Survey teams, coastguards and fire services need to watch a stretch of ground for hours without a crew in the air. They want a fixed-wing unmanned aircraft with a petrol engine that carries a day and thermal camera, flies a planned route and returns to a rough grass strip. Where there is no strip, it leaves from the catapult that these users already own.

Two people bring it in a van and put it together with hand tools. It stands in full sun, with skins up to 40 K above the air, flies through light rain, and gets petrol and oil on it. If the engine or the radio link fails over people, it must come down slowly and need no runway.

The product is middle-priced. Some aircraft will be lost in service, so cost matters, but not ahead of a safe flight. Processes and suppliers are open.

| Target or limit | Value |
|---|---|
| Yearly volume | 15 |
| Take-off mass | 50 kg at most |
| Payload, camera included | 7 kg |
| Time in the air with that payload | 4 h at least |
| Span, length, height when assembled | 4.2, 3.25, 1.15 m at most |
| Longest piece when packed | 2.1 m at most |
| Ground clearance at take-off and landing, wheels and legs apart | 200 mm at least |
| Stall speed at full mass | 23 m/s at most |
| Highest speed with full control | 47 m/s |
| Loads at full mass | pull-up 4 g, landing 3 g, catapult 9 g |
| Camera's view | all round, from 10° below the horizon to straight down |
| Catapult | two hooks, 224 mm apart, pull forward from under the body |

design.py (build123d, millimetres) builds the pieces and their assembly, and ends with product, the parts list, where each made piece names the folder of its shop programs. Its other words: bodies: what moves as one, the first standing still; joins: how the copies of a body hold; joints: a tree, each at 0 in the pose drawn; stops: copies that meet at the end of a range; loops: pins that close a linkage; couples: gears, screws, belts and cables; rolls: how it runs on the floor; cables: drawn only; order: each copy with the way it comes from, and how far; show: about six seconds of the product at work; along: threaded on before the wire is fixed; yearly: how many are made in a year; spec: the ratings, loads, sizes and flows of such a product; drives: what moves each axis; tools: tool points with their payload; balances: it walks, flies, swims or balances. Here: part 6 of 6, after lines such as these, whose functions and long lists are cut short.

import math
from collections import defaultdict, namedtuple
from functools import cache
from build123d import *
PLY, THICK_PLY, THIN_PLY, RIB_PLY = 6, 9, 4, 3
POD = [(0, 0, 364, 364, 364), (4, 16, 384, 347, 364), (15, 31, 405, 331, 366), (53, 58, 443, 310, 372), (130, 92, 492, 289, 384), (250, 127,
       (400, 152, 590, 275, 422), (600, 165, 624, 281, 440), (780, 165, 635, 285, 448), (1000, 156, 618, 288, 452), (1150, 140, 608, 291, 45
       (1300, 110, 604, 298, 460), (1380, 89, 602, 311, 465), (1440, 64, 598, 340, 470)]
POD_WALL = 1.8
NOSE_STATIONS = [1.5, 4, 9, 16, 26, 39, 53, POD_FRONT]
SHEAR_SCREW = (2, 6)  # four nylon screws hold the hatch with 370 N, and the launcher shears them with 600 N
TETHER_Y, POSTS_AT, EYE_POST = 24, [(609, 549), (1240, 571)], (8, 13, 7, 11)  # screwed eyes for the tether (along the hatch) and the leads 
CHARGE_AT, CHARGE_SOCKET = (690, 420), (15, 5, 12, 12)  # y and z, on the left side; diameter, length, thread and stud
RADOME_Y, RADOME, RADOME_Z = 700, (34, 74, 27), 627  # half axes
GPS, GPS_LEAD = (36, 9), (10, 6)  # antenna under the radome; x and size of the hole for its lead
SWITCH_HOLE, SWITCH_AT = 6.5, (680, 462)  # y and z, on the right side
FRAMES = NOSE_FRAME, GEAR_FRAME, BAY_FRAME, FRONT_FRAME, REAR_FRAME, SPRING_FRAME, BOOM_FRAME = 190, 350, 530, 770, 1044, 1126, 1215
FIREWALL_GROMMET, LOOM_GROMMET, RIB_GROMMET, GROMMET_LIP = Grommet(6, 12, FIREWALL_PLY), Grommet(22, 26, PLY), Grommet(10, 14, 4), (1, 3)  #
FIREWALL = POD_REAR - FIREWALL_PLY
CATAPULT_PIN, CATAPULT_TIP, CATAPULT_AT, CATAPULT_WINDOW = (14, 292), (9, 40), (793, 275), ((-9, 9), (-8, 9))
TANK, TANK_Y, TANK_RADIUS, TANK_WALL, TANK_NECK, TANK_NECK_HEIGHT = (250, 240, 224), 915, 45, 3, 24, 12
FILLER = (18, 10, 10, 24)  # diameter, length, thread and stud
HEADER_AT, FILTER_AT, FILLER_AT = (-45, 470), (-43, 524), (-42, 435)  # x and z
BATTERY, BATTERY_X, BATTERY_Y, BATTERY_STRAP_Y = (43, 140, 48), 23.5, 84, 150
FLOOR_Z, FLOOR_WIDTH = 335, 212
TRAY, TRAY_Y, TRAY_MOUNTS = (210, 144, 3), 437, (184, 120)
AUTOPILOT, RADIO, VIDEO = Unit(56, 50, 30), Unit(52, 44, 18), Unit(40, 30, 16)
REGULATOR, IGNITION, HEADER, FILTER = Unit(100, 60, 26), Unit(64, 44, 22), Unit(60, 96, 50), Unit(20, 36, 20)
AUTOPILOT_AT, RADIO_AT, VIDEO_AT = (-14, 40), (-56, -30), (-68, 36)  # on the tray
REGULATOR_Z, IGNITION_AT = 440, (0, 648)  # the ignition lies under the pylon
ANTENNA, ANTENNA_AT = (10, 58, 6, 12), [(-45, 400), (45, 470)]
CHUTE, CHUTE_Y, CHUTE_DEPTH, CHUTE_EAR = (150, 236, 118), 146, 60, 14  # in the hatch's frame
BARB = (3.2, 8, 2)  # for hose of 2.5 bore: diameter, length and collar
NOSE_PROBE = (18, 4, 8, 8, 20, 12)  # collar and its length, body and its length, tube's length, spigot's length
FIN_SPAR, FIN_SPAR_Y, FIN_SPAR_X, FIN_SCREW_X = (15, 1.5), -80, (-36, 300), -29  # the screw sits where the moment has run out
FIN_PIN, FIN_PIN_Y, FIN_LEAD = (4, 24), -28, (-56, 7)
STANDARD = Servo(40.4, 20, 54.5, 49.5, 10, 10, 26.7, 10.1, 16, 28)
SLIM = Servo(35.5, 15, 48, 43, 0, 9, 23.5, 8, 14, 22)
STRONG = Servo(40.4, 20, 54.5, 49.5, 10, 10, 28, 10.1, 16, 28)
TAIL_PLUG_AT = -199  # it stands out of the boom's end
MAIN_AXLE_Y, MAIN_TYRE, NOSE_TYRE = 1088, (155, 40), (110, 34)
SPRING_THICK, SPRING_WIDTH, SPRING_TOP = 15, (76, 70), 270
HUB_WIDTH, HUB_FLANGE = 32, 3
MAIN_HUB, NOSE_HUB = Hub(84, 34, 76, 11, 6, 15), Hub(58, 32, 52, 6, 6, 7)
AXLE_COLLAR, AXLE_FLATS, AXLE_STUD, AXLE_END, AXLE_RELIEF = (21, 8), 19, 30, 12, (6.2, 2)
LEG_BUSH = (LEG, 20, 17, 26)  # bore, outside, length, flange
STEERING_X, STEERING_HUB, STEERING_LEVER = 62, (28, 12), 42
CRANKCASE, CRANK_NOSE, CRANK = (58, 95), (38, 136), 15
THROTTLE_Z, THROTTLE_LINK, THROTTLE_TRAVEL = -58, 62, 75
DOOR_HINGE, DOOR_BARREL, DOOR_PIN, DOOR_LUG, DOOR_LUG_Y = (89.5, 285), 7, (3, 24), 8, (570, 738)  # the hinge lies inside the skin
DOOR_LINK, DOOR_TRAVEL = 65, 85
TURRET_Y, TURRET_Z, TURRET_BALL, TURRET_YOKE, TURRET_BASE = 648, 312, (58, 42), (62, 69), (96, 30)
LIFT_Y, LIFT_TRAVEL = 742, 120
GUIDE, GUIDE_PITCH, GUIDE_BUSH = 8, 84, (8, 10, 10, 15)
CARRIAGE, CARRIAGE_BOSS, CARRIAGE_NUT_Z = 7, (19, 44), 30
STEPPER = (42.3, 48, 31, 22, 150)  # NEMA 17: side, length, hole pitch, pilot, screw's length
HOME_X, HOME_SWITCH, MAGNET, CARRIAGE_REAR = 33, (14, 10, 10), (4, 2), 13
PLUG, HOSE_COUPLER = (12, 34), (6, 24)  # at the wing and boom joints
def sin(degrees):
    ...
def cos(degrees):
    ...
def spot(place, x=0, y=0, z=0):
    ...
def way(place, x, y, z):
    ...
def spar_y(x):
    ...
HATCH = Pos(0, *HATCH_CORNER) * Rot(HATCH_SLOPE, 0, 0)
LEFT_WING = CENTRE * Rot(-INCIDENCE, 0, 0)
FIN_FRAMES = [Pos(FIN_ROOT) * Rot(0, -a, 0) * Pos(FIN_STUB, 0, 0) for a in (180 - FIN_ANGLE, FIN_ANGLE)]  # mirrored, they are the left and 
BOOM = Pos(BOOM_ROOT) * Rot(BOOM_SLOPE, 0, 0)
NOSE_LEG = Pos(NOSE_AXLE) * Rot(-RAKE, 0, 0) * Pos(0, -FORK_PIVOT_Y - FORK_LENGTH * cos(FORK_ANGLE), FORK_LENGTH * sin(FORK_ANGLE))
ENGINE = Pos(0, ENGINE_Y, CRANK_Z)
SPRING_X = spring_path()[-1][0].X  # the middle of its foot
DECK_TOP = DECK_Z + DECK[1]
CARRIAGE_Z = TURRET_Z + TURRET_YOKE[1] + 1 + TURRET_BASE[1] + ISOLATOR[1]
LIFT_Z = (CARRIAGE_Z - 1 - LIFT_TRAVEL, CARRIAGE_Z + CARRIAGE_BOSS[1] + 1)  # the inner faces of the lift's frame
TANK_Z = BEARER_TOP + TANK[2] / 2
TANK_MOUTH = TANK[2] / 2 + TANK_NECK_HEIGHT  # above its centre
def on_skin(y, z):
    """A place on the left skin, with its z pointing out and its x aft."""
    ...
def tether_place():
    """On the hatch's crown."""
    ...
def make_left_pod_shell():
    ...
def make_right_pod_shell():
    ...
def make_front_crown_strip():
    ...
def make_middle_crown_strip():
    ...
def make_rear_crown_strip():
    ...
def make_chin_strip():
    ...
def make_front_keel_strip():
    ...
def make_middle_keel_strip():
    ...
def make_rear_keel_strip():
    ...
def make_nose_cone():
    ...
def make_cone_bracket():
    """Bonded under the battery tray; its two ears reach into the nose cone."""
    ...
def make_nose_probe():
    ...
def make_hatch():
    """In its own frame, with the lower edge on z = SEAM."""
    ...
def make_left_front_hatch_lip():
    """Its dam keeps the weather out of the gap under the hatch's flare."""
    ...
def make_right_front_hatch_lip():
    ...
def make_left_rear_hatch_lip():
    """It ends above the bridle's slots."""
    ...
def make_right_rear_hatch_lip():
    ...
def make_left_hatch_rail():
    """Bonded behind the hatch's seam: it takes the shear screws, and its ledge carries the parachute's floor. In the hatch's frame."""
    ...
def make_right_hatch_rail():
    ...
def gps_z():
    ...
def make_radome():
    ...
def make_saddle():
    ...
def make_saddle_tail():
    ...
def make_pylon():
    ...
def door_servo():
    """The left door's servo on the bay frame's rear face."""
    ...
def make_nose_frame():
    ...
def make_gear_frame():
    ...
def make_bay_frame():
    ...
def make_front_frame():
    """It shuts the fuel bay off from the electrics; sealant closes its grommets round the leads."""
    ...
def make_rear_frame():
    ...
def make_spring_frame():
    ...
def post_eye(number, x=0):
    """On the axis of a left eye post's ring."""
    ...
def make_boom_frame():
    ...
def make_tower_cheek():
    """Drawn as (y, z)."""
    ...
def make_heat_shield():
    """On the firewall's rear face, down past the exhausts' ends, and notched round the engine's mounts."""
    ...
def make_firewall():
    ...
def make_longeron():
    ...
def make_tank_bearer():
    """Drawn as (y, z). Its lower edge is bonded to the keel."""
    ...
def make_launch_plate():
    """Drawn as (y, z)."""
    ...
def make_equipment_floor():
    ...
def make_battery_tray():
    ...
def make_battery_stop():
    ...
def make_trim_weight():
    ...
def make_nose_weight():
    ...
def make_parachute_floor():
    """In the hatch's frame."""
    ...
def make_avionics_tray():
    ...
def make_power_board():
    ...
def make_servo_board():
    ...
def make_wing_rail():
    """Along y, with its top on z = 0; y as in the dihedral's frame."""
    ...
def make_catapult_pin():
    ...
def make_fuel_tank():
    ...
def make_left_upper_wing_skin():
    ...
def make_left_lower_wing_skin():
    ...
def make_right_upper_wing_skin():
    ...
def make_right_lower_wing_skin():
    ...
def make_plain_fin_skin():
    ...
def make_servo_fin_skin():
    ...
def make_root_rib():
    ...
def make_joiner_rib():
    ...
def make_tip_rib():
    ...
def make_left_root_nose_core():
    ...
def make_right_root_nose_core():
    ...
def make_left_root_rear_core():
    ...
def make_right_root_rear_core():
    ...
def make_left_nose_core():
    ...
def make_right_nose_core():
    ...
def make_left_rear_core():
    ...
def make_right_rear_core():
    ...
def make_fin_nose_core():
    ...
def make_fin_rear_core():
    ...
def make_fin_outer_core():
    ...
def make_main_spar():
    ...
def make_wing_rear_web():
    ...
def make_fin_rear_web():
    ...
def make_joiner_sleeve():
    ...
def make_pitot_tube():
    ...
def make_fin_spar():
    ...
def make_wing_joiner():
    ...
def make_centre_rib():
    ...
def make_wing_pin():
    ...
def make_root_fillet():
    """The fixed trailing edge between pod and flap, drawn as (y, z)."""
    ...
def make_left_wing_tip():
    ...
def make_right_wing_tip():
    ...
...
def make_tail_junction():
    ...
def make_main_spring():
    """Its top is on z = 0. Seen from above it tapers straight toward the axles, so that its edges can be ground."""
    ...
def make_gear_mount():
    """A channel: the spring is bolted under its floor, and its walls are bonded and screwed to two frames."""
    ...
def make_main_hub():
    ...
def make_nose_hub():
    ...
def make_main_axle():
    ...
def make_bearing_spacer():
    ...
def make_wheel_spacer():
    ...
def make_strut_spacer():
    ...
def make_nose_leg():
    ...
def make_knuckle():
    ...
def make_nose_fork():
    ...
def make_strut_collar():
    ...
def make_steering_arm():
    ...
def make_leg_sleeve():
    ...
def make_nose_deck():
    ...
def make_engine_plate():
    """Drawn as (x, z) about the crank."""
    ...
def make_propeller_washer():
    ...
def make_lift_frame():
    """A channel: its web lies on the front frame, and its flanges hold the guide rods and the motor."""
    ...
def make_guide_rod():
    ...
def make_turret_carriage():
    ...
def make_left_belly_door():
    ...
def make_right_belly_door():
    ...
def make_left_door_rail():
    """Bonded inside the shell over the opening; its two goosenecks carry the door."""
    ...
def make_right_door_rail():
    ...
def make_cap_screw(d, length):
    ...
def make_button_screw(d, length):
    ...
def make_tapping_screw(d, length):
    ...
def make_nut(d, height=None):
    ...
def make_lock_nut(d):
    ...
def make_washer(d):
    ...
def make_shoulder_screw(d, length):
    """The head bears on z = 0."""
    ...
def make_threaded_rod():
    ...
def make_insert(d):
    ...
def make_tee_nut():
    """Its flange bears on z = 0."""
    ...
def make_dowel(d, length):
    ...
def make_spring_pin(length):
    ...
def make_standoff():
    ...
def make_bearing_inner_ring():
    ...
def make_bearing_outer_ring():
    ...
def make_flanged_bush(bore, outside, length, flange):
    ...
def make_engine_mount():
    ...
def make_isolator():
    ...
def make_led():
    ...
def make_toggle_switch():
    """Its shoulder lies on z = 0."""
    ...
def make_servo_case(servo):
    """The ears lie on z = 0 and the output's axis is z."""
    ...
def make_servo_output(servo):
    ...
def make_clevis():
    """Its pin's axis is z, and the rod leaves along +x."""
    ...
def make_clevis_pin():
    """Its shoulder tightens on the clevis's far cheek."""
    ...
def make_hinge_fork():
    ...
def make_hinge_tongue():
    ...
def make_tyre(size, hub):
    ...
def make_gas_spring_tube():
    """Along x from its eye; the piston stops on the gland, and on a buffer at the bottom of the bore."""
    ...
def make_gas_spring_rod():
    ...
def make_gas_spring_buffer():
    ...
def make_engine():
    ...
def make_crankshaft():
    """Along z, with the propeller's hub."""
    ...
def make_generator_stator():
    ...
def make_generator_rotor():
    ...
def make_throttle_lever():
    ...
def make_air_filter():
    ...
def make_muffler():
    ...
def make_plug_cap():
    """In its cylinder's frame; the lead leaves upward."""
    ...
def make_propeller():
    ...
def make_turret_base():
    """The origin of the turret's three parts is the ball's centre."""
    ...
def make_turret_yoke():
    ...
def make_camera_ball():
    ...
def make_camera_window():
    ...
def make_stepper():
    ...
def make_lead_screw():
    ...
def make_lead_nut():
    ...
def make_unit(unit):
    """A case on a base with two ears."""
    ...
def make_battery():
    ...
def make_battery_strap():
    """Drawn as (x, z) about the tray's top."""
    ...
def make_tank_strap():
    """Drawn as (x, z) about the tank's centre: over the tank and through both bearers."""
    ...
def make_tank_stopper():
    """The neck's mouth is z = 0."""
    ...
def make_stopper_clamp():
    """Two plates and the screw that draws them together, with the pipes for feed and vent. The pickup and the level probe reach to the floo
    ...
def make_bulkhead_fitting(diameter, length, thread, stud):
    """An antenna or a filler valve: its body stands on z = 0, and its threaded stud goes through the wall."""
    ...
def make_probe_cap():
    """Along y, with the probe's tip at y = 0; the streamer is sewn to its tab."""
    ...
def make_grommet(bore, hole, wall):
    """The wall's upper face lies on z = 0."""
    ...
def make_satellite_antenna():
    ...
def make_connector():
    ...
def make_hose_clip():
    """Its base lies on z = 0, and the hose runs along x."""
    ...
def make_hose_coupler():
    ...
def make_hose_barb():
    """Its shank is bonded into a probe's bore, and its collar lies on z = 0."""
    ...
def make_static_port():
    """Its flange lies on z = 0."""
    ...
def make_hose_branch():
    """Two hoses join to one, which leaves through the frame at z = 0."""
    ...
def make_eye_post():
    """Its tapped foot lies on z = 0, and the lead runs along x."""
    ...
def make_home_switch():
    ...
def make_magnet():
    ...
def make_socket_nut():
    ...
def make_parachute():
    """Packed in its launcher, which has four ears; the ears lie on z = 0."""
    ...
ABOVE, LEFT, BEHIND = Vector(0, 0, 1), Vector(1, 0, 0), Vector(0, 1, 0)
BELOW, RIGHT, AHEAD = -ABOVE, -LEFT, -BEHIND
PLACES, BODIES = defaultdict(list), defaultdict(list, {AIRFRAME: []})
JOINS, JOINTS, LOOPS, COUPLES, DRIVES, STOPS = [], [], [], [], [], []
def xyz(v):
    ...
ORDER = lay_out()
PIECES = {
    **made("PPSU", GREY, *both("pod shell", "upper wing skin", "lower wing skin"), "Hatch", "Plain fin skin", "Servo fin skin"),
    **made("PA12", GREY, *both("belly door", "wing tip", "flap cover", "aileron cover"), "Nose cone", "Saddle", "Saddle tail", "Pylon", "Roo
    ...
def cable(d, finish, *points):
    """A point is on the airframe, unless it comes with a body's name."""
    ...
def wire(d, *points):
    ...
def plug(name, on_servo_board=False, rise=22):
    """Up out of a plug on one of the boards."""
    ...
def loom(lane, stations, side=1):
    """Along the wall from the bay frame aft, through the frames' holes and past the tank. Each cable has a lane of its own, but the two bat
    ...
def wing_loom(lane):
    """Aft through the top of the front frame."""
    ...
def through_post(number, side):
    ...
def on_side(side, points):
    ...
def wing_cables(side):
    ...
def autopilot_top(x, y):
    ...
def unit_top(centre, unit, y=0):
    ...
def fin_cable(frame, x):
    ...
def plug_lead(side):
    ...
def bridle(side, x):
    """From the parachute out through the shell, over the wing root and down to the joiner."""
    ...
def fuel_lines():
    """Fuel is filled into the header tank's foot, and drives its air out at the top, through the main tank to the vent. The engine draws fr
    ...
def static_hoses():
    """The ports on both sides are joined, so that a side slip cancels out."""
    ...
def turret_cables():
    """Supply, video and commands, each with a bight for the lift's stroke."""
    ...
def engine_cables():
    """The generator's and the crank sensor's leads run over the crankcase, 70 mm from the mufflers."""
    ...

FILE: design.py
def pod_cables():
    battery = lambda x: [(x, BATTERY_Y + 8, 424), (x, BATTERY_Y + 30, 433), (x, NOSE_FRAME, 433), (x, 236, 428), (x, 266, 403), (x, 290, 399), (x, GEAR_FRAME, 399)]  # plugged in behind the nose cone
    regulator = lambda x: [(x, BAY_FRAME + 20, REGULATOR_Z - REGULATOR.width / 2), (x, BAY_FRAME + 14, 394), (x, BAY_FRAME - 14, 392)]
    door = lambda side: on_side(side, [(DOOR_HINGE[0] - 4, BAY_FRAME - 30, 392), spot(door_servo(), -12, 0, -SLIM.down)])
    charge = [spot(on_skin(*CHARGE_AT), z=-CHARGE_SOCKET[3] - depth) for depth in (0, 25)]
    home = Vector(HOME_X + HOME_SWITCH[0] / 2, FRONT_FRAME - 8, CARRIAGE_Z + CARRIAGE / 2)
    slack = [(55 * cos(a), 1145 + a / 15, 420 - 55 * sin(a)) for a in range(0, 406, 45)]  # 380 mm, which follow the boom out of its socket
    eye, header_way = post_eye(1), HEADER_AT[1] - HEADER.width / 2 - 30
    switch = on_side(-1, [spot(on_skin(*SWITCH_AT), z=-POD_WALL - depth) for depth in (36, 16)])
    tank_top = Vector(10, TANK_Y, TANK_Z + TANK_MOUTH + 5)
    antennas = [Vector(x, y, FLOOR_Z + ANTENNA[3] + 1) for x, y in ANTENNA_AT]
    return [
        wire(6, *battery(-BATTERY_X), *plug("battery")[::-1]),
        wire(7, *battery(BATTERY_X), (45, 430, 400), *plug("battery", True)[::-1]),
        wire(5, *regulator(22), (22, 420, 412), *plug("charger", rise=28)[::-1]),
        wire(5, *regulator(40), (55, 490, 412), *plug("charger", True, 28)[::-1]),
        wire(4, *charge, (92, 610, 412), (50, 585, 416), (40, BAY_FRAME + PLY + REGULATOR.height, 420)),
        wire(2, *charge, (84, 600, 400), (62, BAY_FRAME + 12, 390), (56, BAY_FRAME - 14, 394), autopilot_top(30, 18) + ABOVE * 18, autopilot_top(22, 16)),
        wire(2, home, home + LEFT * 22, (82, 720, 455), (72, 600, 396), (52, BAY_FRAME + 12, 384), (48, BAY_FRAME - 14, 388), autopilot_top(20, 24) + ABOVE * 14, autopilot_top(15, 20)),
        *(wire(2, *door(side)[::-1], autopilot_top(14 * side, 10) + ABOVE * 22, autopilot_top(8 * side, 6)) for side in (1, -1)),
        wire(3, *plug("ignition", rise=40), *loom(1, 12), (22, FIREWALL - 30, 545), *((22, FIREWALL - 3.5, z) for z in (578, 604, IGNITION_AT[1] - IGNITION.width / 2))),
        wire(3, *plug("switch", rise=44), (-40, 480, 416), *loom(4, 2, -1), *switch),
        *(wire(2, *battery(x), (-50, 440, 408), *loom(1, 2, -1), *switch) for x in (-12, 12)),
        wire(3, *plug("throttle", True, 40), *loom(3, 11), (eye.X, BOOM_FRAME - 14, eye.Z), *through_post(1, 1), (52, 1305, 542), (0, FIREWALL - 30, 565),
             spot(ENGINE, 0, -SLIM.down, THROTTLE_Z - THROTTLE_LINK - 20)),
        wire(4, *plug("tail", True, 30), *loom(5, 11), *slack, *(spot(BOOM, y=TAIL_PLUG_AT - PLUG[1] / 2 - s) for s in (22, 0))),
        wire(4, *plug("lift", rise=34), *loom(6, 2), (70, LIFT_Y - 30, 492), (STEPPER[0] / 2, LIFT_Y, LIFT_Z[1] + 35)),
        wire(3, *plug("steering", True, 30), (84, 420, 398), (82, GEAR_FRAME, 386), spot(NOSE_LEG, STEERING_X + 24, 0, DECK_TOP + 14), spot(NOSE_LEG, STEERING_X + STANDARD.width / 2, -10, DECK_TOP + 6)),
        wire(3, *plug("left door", True), *door(1)),
        wire(3, *plug("right door", True, 36), (-40, 490, 408), *door(-1)),
        wire(3, *plug("parachute", True), spot(HATCH, 44, 230, -CHUTE_DEPTH)),
        wire(3, *plug("parachute"), spot(HATCH, 56, 130, -CHUTE_DEPTH)),
        cable(3, "#e8e2cc fabric", spot(tether_place(), z=-POD_WALL - EYE_POST[1]), spot(HATCH, 0, 70, 76), spot(HATCH, 0, CHUTE_Y, CHUTE[2] - CHUTE_DEPTH)),  # the hatch goes with the canopy's crown
        wire(5, *plug("autopilot", True, 28), autopilot_top(22, 0) + ABOVE * 14, autopilot_top(18, 0)),
        wire(5, *plug("autopilot", rise=26), autopilot_top(18, -20) + ABOVE * 14, autopilot_top(16, -16)),
        wire(3, *plug("radio"), *unit_top(RADIO_AT, RADIO, 10)),
        wire(3, *plug("video", rise=30), *unit_top(VIDEO_AT, VIDEO, -10)),
        wire(3, *unit_top(RADIO_AT, RADIO, 20)[::-1], autopilot_top(-20, -18) + ABOVE * 14, autopilot_top(-18, -16)),
        wire(3, *unit_top(VIDEO_AT, VIDEO, 10)[::-1], autopilot_top(-22, 6) + ABOVE * 14, autopilot_top(-18, 6)),
        wire(3, (GPS_LEAD[0], RADOME_Y, gps_z()), (GPS_LEAD[0], RADOME_Y, gps_z() - 25), (-60, 620, 530), *loom(5, 2, -1)[::-1], (-34, 496, 416), autopilot_top(-18, 18)),
        wire(3, tank_top, tank_top + Vector(0, -14, 20), *wing_loom(7)[::-1], (-84, 620, 516), *loom(6, 2, -1)[::-1], (-40, 488, 416), autopilot_top(-20, 10)),
        wire(2, *((HEADER_AT[0], BOOM_FRAME + y, header_way + z) for y, z in ((20, 30), (16, 6), (-10, 0))), *loom(3, 11, -1)[::-1], (-44, 484, 416), autopilot_top(-20, 2)),
        wire(2.5, (RADIO_AT[0] - RADIO.width / 2, 400, 366), (-TRAY[0] / 2 - 8, 400, 362), (-TRAY[0] / 2 - 8, 400, 350), (-95, 400, 347), antennas[0]),
        wire(2.5, (VIDEO_AT[0] + VIDEO.width / 2, 490, 364), (-40, 518, 358), (-10, 505, 348), antennas[1]),
        cable(4, "clear", (0, NOSE_STATIONS[0] + NOSE_PROBE[5] + BARB[2], POD[0][2]), (0, 30, POD[0][2]), *((24 * sin(a), 44 + a / 30, 392 - 24 * cos(a)) for a in range(60, 481, 60)),  # a coil, so that the cone comes off
              (0, 80, 430), (0, NOSE_FRAME, 438), (0, 245, 418), (0, 285, 398), (-20, 420, 406), autopilot_top(0, -16)),
    ]

# Electrics
# Generator on the crank, 150 W: three phases run to the regulator, which charges both batteries. On the ground the charge socket feeds it with 24 V, and brings the autopilot's service line.
# Crank sensor: its lead runs to the ignition module and times the spark; the module's speed output goes to the autopilot.
# 7.4 V servo rail: servo battery, nine fused branches on the servo board, 32 A with all ten servos stalled. The servos have their drivers and potentiometers inside; the autopilot sends their pulses.
#   Each wing plug (8 A fuse) feeds flap 4 A, aileron 2.5 A and the tip light 20 mA. Each ruddervator, the throttle and each door has a 4 A fuse, the steering (6 A) 7 A, the parachute 2 A.
# 14.8 V bus: avionics battery, 10 A fuse on the power board, 4 A. Each with a fuse of its own, it feeds command radio 0.4 A, video transmitter 0.7 A, turret 1 A,
#   the parachute's second input and the lift motor's driver (1.7 A a phase; the encoder returns in the same cable). It also feeds two converters.
# 9 V rail, 3 A, held down to 11 V on the bus: only the ignition, 0.6 A, and its relay.
# 5 V rail, 1 A: autopilot with its inertial unit, compass, barometer and air data sensors, the satellite antenna, the tank's level probe, the header tank's switch and the lift's home switch.
# Turret (pan and tilt drivers and encoders inside): a coaxial cable takes its video to the transmitter, a serial line its commands and angles to and from the autopilot.
#   The autopilot runs the lift only while the feedback leads of both door servos report them open, and shuts the doors only when the home switch is made.
# Parachute: either battery fires it, on the autopilot's command or, once armed, when the autopilot's pulses stop.
# Main switch: its first step turns on both batteries through their protection boards, its second closes the ignition's supply.
# Stop circuit: that second contact and a normally open relay lie in series.
CABLES = [*pod_cables(), *turret_cables(), *engine_cables(), *fuel_lines(), *static_hoses(), *(fin_cable(frame, x) for frame, x in zip(FIN_FRAMES, (1.5, -1.5))),
          *(line for side in (1, -1) for line in (*wing_cables(side), plug_lead(side), bridle(side, 4), bridle(side, -4)))]


def copies(name, piece):
    return [place * piece for place in PLACES[name]]


if __name__ == "__main__":
    assembly = Compound(children=[
        *copies("Front frame", make_front_frame()),  # Front frame
        *copies("Tank bearer", make_tank_bearer()),  # Tank bearer
        *copies("Wing rail", make_wing_rail()),  # Wing rail
        *copies("Rear frame", make_rear_frame()),  # Rear frame
        *copies("Hose clip", make_hose_clip()),  # Hose clip
        *copies("Gear mount", make_gear_mount()),  # Gear mount
        *copies("Spring frame", make_spring_frame()),  # Spring frame
        *copies("Washer M5", make_washer(5)),  # Washer M5
        *copies("Button screw M5x12, thread lock", make_button_screw(5, 12)),  # Button screw M5x12, thread lock
        *copies("Catapult pin", make_catapult_pin()),  # Catapult pin
        *copies("Launch plate", make_launch_plate()),  # Launch plate
        *copies("Lift frame", make_lift_frame()),  # Lift frame
        *copies("Home switch", make_home_switch()),  # Home switch
        *copies("Magnet", make_magnet()),  # Magnet
        *copies("Button screw M4x16", make_button_screw(4, 16)),  # Button screw M4x16
        *copies("Washer M4", make_washer(4)),  # Washer M4
        *copies("Lock nut M4", make_lock_nut(4)),  # Lock nut M4
        *copies("Turret carriage", make_turret_carriage()),  # Turret carriage
        *copies("Guide bush", make_flanged_bush(*GUIDE_BUSH)),  # Guide bush
        *copies("Guide rod", make_guide_rod()),  # Guide rod
        *copies("Button screw M4x10, thread lock", make_button_screw(4, 10)),  # Button screw M4x10, thread lock
        *copies("Lift motor", make_stepper()),  # Lift motor
        *copies("Lead screw", make_lead_screw()),  # Lead screw
        *copies("Lead nut", make_lead_nut()),  # Lead nut
        *copies("Button screw M3x6, thread lock", make_button_screw(3, 6)),  # Button screw M3x6, thread lock
        *copies("Cap screw M3x35, thread lock", make_cap_screw(3, 35)),  # Cap screw M3x35, thread lock
        *copies("Fuel tank", make_fuel_tank()),  # Fuel tank
        *copies("Tank stopper", make_tank_stopper()),  # Tank stopper
        *copies("Stopper clamp", make_stopper_clamp()),  # Stopper clamp
        *copies("Tank strap", make_tank_strap()),  # Tank strap
        *copies("Longeron", make_longeron()),  # Longeron
        *copies("Bay frame", make_bay_frame()),  # Bay frame
        *copies("Equipment floor", make_equipment_floor()),  # Equipment floor
        *copies("Gear frame", make_gear_frame()),  # Gear frame
        *copies("Nose deck", make_nose_deck()),  # Nose deck
        *copies("Nose frame", make_nose_frame()),  # Nose frame
        *copies("Boom socket", make_boom_socket()),  # Boom socket
        *copies("Boom frame", make_boom_frame()),  # Boom frame
        *copies("Tower cheek", make_tower_cheek()),  # Tower cheek
        *copies("Firewall", make_firewall()),  # Firewall
        *copies("Heat shield", make_heat_shield()),  # Heat shield
        *copies("Firewall grommet", make_grommet(*FIREWALL_GROMMET)),  # Firewall grommet
        *copies("Header tank", make_unit(HEADER)),  # Header tank
        *copies("Tapping screw", make_tapping_screw(2.9, 9.5)),  # Tapping screw
        *copies("Ignition module", make_unit(IGNITION)),  # Ignition module
        *copies("Fuel filter", make_unit(FILTER)),  # Fuel filter
        *copies("Filler valve", make_bulkhead_fitting(*FILLER)),  # Filler valve
        *copies("Washer M10", make_washer(10)),  # Washer M10
        *copies("Lock nut M10", make_lock_nut(10)),  # Lock nut M10
        *copies("Loom grommet", make_grommet(*LOOM_GROMMET)),  # Loom grommet
        *copies("Turret base", make_turret_base()),  # Turret base
        *copies("Turret yoke", make_turret_yoke()),  # Turret yoke
        *copies("Camera ball", make_camera_ball()),  # Camera ball
        *copies("Camera window", make_camera_window()),  # Camera window
        *copies("Isolator", make_isolator()),  # Isolator
        *copies("Button screw M4x12, thread lock", make_button_screw(4, 12)),  # Button screw M4x12, thread lock
        *copies("Leg sleeve", make_leg_sleeve()),  # Leg sleeve
        *copies("Leg bush", make_flanged_bush(*LEG_BUSH)),  # Leg bush
        *copies("Nose leg", make_nose_leg()),  # Nose leg
        *copies("Knuckle", make_knuckle()),  # Knuckle
        *copies("Strut collar", make_strut_collar()),  # Strut collar
        *copies("Spring pin 4x20", make_spring_pin(20)),  # Spring pin 4x20
        *copies("Spring pin 4x24", make_spring_pin(24)),  # Spring pin 4x24
        *copies("Nose fork", make_nose_fork()),  # Nose fork
        *copies("Gas spring tube", make_gas_spring_tube()),  # Gas spring tube
        *copies("Gas spring rod", make_gas_spring_rod()),  # Gas spring rod
        *copies("Gas spring buffer", make_gas_spring_buffer()),  # Gas spring buffer
        *copies("Strut spacer", make_strut_spacer()),  # Strut spacer
        *copies("Shoulder screw 6x50", make_shoulder_screw(6, 50)),  # Shoulder screw 6x50
        *copies("Lock nut M5", make_lock_nut(5)),  # Lock nut M5
        *copies("Nose hub", make_nose_hub()),  # Nose hub
        *copies("Bearing outer ring", make_bearing_outer_ring()),  # Bearing outer ring
        *copies("Bearing inner ring", make_bearing_inner_ring()),  # Bearing inner ring
        *copies("Bearing spacer", make_bearing_spacer()),  # Bearing spacer
        *copies("Nose tyre", make_tyre(NOSE_TYRE, NOSE_HUB)),  # Nose tyre
        *copies("Wheel spacer", make_wheel_spacer()),  # Wheel spacer
        *copies("Shoulder screw 10x50", make_shoulder_screw(10, 50)),  # Shoulder screw 10x50
        *copies("Washer M8", make_washer(8)),  # Washer M8
        *copies("Lock nut M8", make_lock_nut(8)),  # Lock nut M8
        *copies("Shoulder screw 6x16", make_shoulder_screw(6, 16)),  # Shoulder screw 6x16
        *copies("Steering arm", make_steering_arm()),  # Steering arm
        *copies("Steering servo", make_servo_case(STRONG)),  # Steering servo
        *copies("Steering servo arm", make_servo_output(STRONG)),  # Steering servo arm
        *copies("Standard servo", make_servo_case(STANDARD)),  # Standard servo
        *copies("Standard servo arm", make_servo_output(STANDARD)),  # Standard servo arm
        *copies("Pushrod", make_threaded_rod()),  # Pushrod
        *copies("Nut M3", make_nut(3)),  # Nut M3
        *copies("Clevis", make_clevis()),  # Clevis
        *copies("Clevis pin", make_clevis_pin()),  # Clevis pin
        *copies("Battery tray", make_battery_tray()),  # Battery tray
        *copies("Servo battery", make_battery()),  # Servo battery
        *copies("Battery strap", make_battery_strap()),  # Battery strap
        *copies("Avionics battery", make_battery()),  # Avionics battery
        *copies("Battery stop", make_battery_stop()),  # Battery stop
        *copies("Cone bracket", make_cone_bracket()),  # Cone bracket
        *copies("Nose weight", make_nose_weight()),  # Nose weight
        *copies("Insert M3", make_insert(3)),  # Insert M3
        *copies("Tee nut", make_tee_nut()),  # Tee nut
        *copies("Trim weight", make_trim_weight()),  # Trim weight
        *copies("Button screw M5x25, thread lock", make_button_screw(5, 25)),  # Button screw M5x25, thread lock
        *copies("Antenna", make_bulkhead_fitting(*ANTENNA)),  # Antenna
        *copies("Lock nut M6", make_lock_nut(6)),  # Lock nut M6
        *copies("Avionics tray", make_avionics_tray()),  # Avionics tray
        *copies("Autopilot", make_unit(AUTOPILOT)),  # Autopilot
        *copies("Command radio", make_unit(RADIO)),  # Command radio
        *copies("Video transmitter", make_unit(VIDEO)),  # Video transmitter
        *copies("Standoff", make_standoff()),  # Standoff
        *copies("Power board", make_power_board()),  # Power board
        *copies("Servo board", make_servo_board()),  # Servo board
        *copies("Button screw M4x8, thread lock", make_button_screw(4, 8)),  # Button screw M4x8, thread lock
        *copies("Generator regulator", make_unit(REGULATOR)),  # Generator regulator
        *copies("Slim servo", make_servo_case(SLIM)),  # Slim servo
        *copies("Slim servo arm", make_servo_output(SLIM)),  # Slim servo arm
        *copies("Front crown strip", make_front_crown_strip()),  # Front crown strip
        *copies("Middle crown strip", make_middle_crown_strip()),  # Middle crown strip
        *copies("Rear crown strip", make_rear_crown_strip()),  # Rear crown strip
        *copies("Chin strip", make_chin_strip()),  # Chin strip
        *copies("Front keel strip", make_front_keel_strip()),  # Front keel strip
        *copies("Middle keel strip", make_middle_keel_strip()),  # Middle keel strip
        *copies("Rear keel strip", make_rear_keel_strip()),  # Rear keel strip
        *copies("Left pod shell", make_left_pod_shell()),  # Left pod shell
        *copies("Left hatch rail", make_left_hatch_rail()),  # Left hatch rail
        *copies("Insert M2", make_insert(2)),  # Insert M2
        *copies("Left door rail", make_left_door_rail()),  # Left door rail
        *copies("Left belly door", make_left_belly_door()),  # Left belly door
        *copies("Door pin", make_dowel(*DOOR_PIN)),  # Door pin
        *copies("Right pod shell", make_right_pod_shell()),  # Right pod shell
        *copies("Right hatch rail", make_right_hatch_rail()),  # Right hatch rail
        *copies("Right door rail", make_right_door_rail()),  # Right door rail
        *copies("Right belly door", make_right_belly_door()),  # Right belly door
        *copies("Main switch", make_toggle_switch()),  # Main switch
        *copies("Switch nut", make_nut(6, 3)),  # Switch nut
        *copies("Charge socket", make_bulkhead_fitting(*CHARGE_SOCKET)),  # Charge socket
        *copies("Socket nut", make_socket_nut()),  # Socket nut
        *copies("Static port", make_static_port()),  # Static port
        *copies("Hose branch", make_hose_branch()),  # Hose branch
        *copies("Eye post", make_eye_post()),  # Eye post
        *copies("Button screw M4x8, nylon patch lock", make_button_screw(4, 8)),  # Button screw M4x8, nylon patch lock
        *copies("Left front hatch lip", make_left_front_hatch_lip()),  # Left front hatch lip
        *copies("Right front hatch lip", make_right_front_hatch_lip()),  # Right front hatch lip
        *copies("Left rear hatch lip", make_left_rear_hatch_lip()),  # Left rear hatch lip
        *copies("Right rear hatch lip", make_right_rear_hatch_lip()),  # Right rear hatch lip
        *copies("Nose cone", make_nose_cone()),  # Nose cone
        *copies("Nose probe", make_nose_probe()),  # Nose probe
        *copies("Hose barb", make_hose_barb()),  # Hose barb
        *copies("Button screw M3x8, nylon patch lock", make_button_screw(3, 8)),  # Button screw M3x8, nylon patch lock
        *copies("Probe cap", make_probe_cap()),  # Probe cap
        *copies("Streamer", make_streamer()),  # Streamer
        *copies("Radome", make_radome()),  # Radome
        *copies("Satellite antenna", make_satellite_antenna()),  # Satellite antenna
        *copies("Saddle tail", make_saddle_tail()),  # Saddle tail
        *copies("Main spring", make_main_spring()),  # Main spring
        *copies("Main axle", make_main_axle()),  # Main axle
        *copies("Main hub", make_main_hub()),  # Main hub
        *copies("Main tyre", make_tyre(MAIN_TYRE, MAIN_HUB)),  # Main tyre
        *copies("Washer M6", make_washer(6)),  # Washer M6
        *copies("Cap screw M6x25, thread lock", make_cap_screw(6, 25)),  # Cap screw M6x25, thread lock
        *copies("Engine plate", make_engine_plate()),  # Engine plate
        *copies("Engine", make_engine()),  # Engine
        *copies("Crankshaft", make_crankshaft()),  # Crankshaft
        *copies("Generator stator", make_generator_stator()),  # Generator stator
        *copies("Generator rotor", make_generator_rotor()),  # Generator rotor
        *copies("Air filter", make_air_filter()),  # Air filter
        *copies("Throttle lever", make_throttle_lever()),  # Throttle lever
        *copies("Muffler", make_muffler()),  # Muffler
        *copies("Plug cap", make_plug_cap()),  # Plug cap
        *copies("Cap screw M5x16, thread lock", make_cap_screw(5, 16)),  # Cap screw M5x16, thread lock
        *copies("Engine mount", make_engine_mount()),  # Engine mount
        *copies("Pylon", make_pylon()),  # Pylon
        *copies("Parachute floor", make_parachute_floor()),  # Parachute floor
        *copies("Parachute", make_parachute()),  # Parachute
        *copies("Button screw M4x20", make_button_screw(4, 20)),  # Button screw M4x20
        *copies("Floor screw", make_tapping_screw(2.9, 16)),  # Floor screw
        *copies("Hatch", make_hatch()),  # Hatch
        *copies("Shear screw", make_button_screw(*SHEAR_SCREW)),  # Shear screw
        *copies("Wing joiner", make_wing_joiner()),  # Wing joiner
        *copies("Centre rib", make_centre_rib()),  # Centre rib
        *copies("Cap screw M8x25, thread lock", make_cap_screw(8, 25)),  # Cap screw M8x25, thread lock
        *copies("Left lower wing skin", make_left_lower_wing_skin()),  # Left lower wing skin
        *copies("Wing rear web", make_wing_rear_web()),  # Wing rear web
        *copies("Tip rib", make_tip_rib()),  # Tip rib
        *copies("Main spar", make_main_spar()),  # Main spar
        *copies("Left nose core", make_left_nose_core()),  # Left nose core
        *copies("Right nose core", make_right_nose_core()),  # Right nose core
        *copies("Left root nose core", make_left_root_nose_core()),  # Left root nose core
        *copies("Right root nose core", make_right_root_nose_core()),  # Right root nose core
        *copies("Left rear core", make_left_rear_core()),  # Left rear core
        *copies("Right rear core", make_right_rear_core()),  # Right rear core
        *copies("Left root rear core", make_left_root_rear_core()),  # Left root rear core
        *copies("Right root rear core", make_right_root_rear_core()),  # Right root rear core
        *copies("Root rib", make_root_rib()),  # Root rib
        *copies("Joiner rib", make_joiner_rib()),  # Joiner rib
        *copies("Rib grommet", make_grommet(*RIB_GROMMET)),  # Rib grommet
        *copies("Joiner sleeve", make_joiner_sleeve()),  # Joiner sleeve
        *copies("Wing pin", make_wing_pin()),  # Wing pin
        *copies("Connector", make_connector()),  # Connector
        *copies("Hose coupler", make_hose_coupler()),  # Hose coupler
        *copies("Flap servo frame", make_flap_servo_frame()),  # Flap servo frame
        *copies("Aileron servo frame", make_aileron_servo_frame()),  # Aileron servo frame
        *copies("Pitot socket", make_pitot_socket()),  # Pitot socket
        *copies("Left upper wing skin", make_left_upper_wing_skin()),  # Left upper wing skin
        *copies("Left wing tip", make_left_wing_tip()),  # Left wing tip
        *copies("Left light", make_led()),  # Left light
        *copies("Root fillet", make_root_fillet()),  # Root fillet
        *copies("Lower flap skin", make_lower_flap_skin()),  # Lower flap skin
        *copies("Left flap spar", make_left_flap_spar()),  # Left flap spar
        *copies("Left flap core", make_left_flap_core()),  # Left flap core
        *copies("Upper flap skin", make_upper_flap_skin()),  # Upper flap skin
        *copies("Flap horn", make_flap_horn()),  # Flap horn
        *copies("Hinge tongue", make_hinge_tongue()),  # Hinge tongue
        *copies("Hinge fork", make_hinge_fork()),  # Hinge fork
        *copies("Left flap cover", make_left_flap_cover()),  # Left flap cover
        *copies("Cover screw", make_tapping_screw(2.2, 9.5)),  # Cover screw
        *copies("Lower aileron skin", make_lower_aileron_skin()),  # Lower aileron skin
        *copies("Left aileron spar", make_left_aileron_spar()),  # Left aileron spar
        *copies("Left aileron core", make_left_aileron_core()),  # Left aileron core
        *copies("Upper aileron skin", make_upper_aileron_skin()),  # Upper aileron skin
        *copies("Aileron horn", make_aileron_horn()),  # Aileron horn
        *copies("Balance weight", make_balance_weight()),  # Balance weight
        *copies("Left aileron cover", make_left_aileron_cover()),  # Left aileron cover
        *copies("Pitot tube", make_pitot_tube()),  # Pitot tube
        *copies("Right lower wing skin", make_right_lower_wing_skin()),  # Right lower wing skin
        *copies("Right upper wing skin", make_right_upper_wing_skin()),  # Right upper wing skin
        *copies("Right wing tip", make_right_wing_tip()),  # Right wing tip
        *copies("Right light", make_led()),  # Right light
        *copies("Right flap spar", make_right_flap_spar()),  # Right flap spar
        *copies("Right flap core", make_right_flap_core()),  # Right flap core
        *copies("Right flap cover", make_right_flap_cover()),  # Right flap cover
        *copies("Right aileron spar", make_right_aileron_spar()),  # Right aileron spar
        *copies("Right aileron core", make_right_aileron_core()),  # Right aileron core
        *copies("Right aileron cover", make_right_aileron_cover()),  # Right aileron cover
        *copies("Saddle", make_saddle()),  # Saddle
        *copies("Cap screw M4x20, thread lock", make_cap_screw(4, 20)),  # Cap screw M4x20, thread lock
        *copies("Cap screw M4x12, thread lock", make_cap_screw(4, 12)),  # Cap screw M4x12, thread lock
        *copies("Tail tube", make_tail_tube()),  # Tail tube
        *copies("Reducing ring", make_reducing_ring()),  # Reducing ring
        *copies("Boom tube", make_boom_tube()),  # Boom tube
        *copies("Boom plug", make_boom_plug()),  # Boom plug
        *copies("Front boom ring", make_front_boom_ring()),  # Front boom ring
        *copies("Rear boom ring", make_rear_boom_ring()),  # Rear boom ring
        *copies("Tapered tube", make_tapered_tube()),  # Tapered tube
        *copies("Junction nose", make_junction_nose()),  # Junction nose
        *copies("Tail yoke", make_tail_yoke()),  # Tail yoke
        *copies("Spring pin 4x30", make_spring_pin(30)),  # Spring pin 4x30
        *copies("Tail junction", make_tail_junction()),  # Tail junction
        *copies("Servo fin skin", make_servo_fin_skin()),  # Servo fin skin
        *copies("Fin rear web", make_fin_rear_web()),  # Fin rear web
        *copies("Fin root rib", make_fin_root_rib()),  # Fin root rib
        *copies("Fin middle rib", make_fin_middle_rib()),  # Fin middle rib
        *copies("Fin tip rib", make_fin_tip_rib()),  # Fin tip rib
        *copies("Fin spar", make_fin_spar()),  # Fin spar
        *copies("Fin pin", make_dowel(*FIN_PIN)),  # Fin pin
        *copies("Fin servo frame", make_fin_servo_frame()),  # Fin servo frame
        *copies("Fin nose core", make_fin_nose_core()),  # Fin nose core
        *copies("Fin rear core", make_fin_rear_core()),  # Fin rear core
        *copies("Fin outer core", make_fin_outer_core()),  # Fin outer core
        *copies("Plain fin skin", make_plain_fin_skin()),  # Plain fin skin
        *copies("Fin tip", make_fin_tip()),  # Fin tip
        *copies("Lower ruddervator skin", make_lower_ruddervator_skin()),  # Lower ruddervator skin
        *copies("Ruddervator spar", make_ruddervator_spar()),  # Ruddervator spar
        *copies("Ruddervator core", make_ruddervator_core()),  # Ruddervator core
        *copies("Upper ruddervator skin", make_upper_ruddervator_skin()),  # Upper ruddervator skin
        *copies("Ruddervator horn", make_ruddervator_horn()),  # Ruddervator horn
        *copies("Fin servo cover", make_fin_servo_cover()),  # Fin servo cover
        *copies("Propeller", make_propeller()),  # Propeller
        *copies("Propeller washer", make_propeller_washer()),  # Propeller washer
        *copies("Cap screw M5x45, thread lock", make_cap_screw(5, 45)),  # Cap screw M5x45, thread lock
    ])

product = {
    "name": "Fixed-wing unmanned aerial vehicle",
    "yearly": 15,
    "pieces": PIECES,
    "bodies": dict(BODIES),
    "joins": JOINS,
    "joints": JOINTS,
    "stops": STOPS,
    "loops": LOOPS,
    "couples": COUPLES,
    "drives": DRIVES,  # the propeller's is a petrol engine, which is started by hand and has no position control
    "tools": [{"on": "Turret carriage-1", "at": [0, TURRET_Y, CARRIAGE_Z], "payload_kg": 7}],  # the aircraft's whole payload is put on the carriage
    "balances": True,
    "rolls": {"along": [0, -1, 0], "wheels": [["nose wheel", "Nose tyre-1"], ["left wheel", "Main tyre-1"], ["right wheel", "Main tyre-2"]]},
    "cables": CABLES,
    "order": ORDER,
    "show": [
        {"move": {"throttle": 25, "propeller": 360, "left flap": 30, "right flap": 30, "nose steering": 20, "left aileron": -20, "right aileron": 15, "left ruddervator": 25, "right ruddervator": 25}, "seconds": 1},
        {"move": {"throttle": THROTTLE_TRAVEL, "propeller": 1440, "roll": 600, "nose steering": 0, "left aileron": 15, "right aileron": -20, "left ruddervator": -25, "right ruddervator": -25}, "seconds": 1.5},
        {"move": {"propeller": 2160, "left flap": 0, "right flap": 0, "left aileron": 0, "right aileron": 0, "left ruddervator": 0, "right ruddervator": 0, "left door": DOOR_TRAVEL, "right door": DOOR_TRAVEL}, "seconds": 1},
        {"move": {"propeller": 2880, "turret lift": LIFT_TRAVEL}, "seconds": 1.2},
        {"move": {"propeller": 3960, "camera pan": 200, "camera tilt": 60}, "seconds": 1.5},
    ],
    "spec": {
        "size": [3800, 2900, 1000],
        "grams": 34000,  # the empty mass is an estimate
        "hot": {"Engine-1": 160, "Muffler-1": 350, "Muffler-2": 350},
        "loads": [  # at 50 kg: a pull-up of 4 g, a landing of 3 g, full thrust, a catapult shot of 9 g, and the surfaces at full travel at 47 m/s
            {"on": "Main spar-1", "newtons": 820, "way": xyz(ABOVE), "at": xyz(spot(LEFT_WING, 700, spar_y(700), 25))},
            {"on": "Main axle-1", "newtons": 740, "way": xyz(ABOVE), "at": xyz((SPRING_X + SPRING_THICK / 2 + AXLE_COLLAR[1] + HUB_WIDTH / 2, MAIN_AXLE_Y, MAIN_TYRE[0] / 2))},
            {"on": "Engine-1", "newtons": 195, "way": xyz(AHEAD), "at": xyz(spot(ENGINE, y=CRANK_NOSE[1]))},
            {"on": "Fin spar-1", "newtons": 125, "way": xyz(way(FIN_FRAMES[1], *ABOVE)), "at": xyz(spot(FIN_FRAMES[1], FIN_SPAR_X[1], FIN_SPAR_Y))},
            {"on": "Catapult pin-1", "newtons": 2270, "way": xyz(AHEAD), "at": [112, *CATAPULT_AT]},  # at each end
            {"joint": "left flap", "newton_metres": 1},
            {"joint": "left aileron", "newton_metres": 0.9},
            {"joint": "left ruddervator", "newton_metres": 0.65},
        ],
    },
}
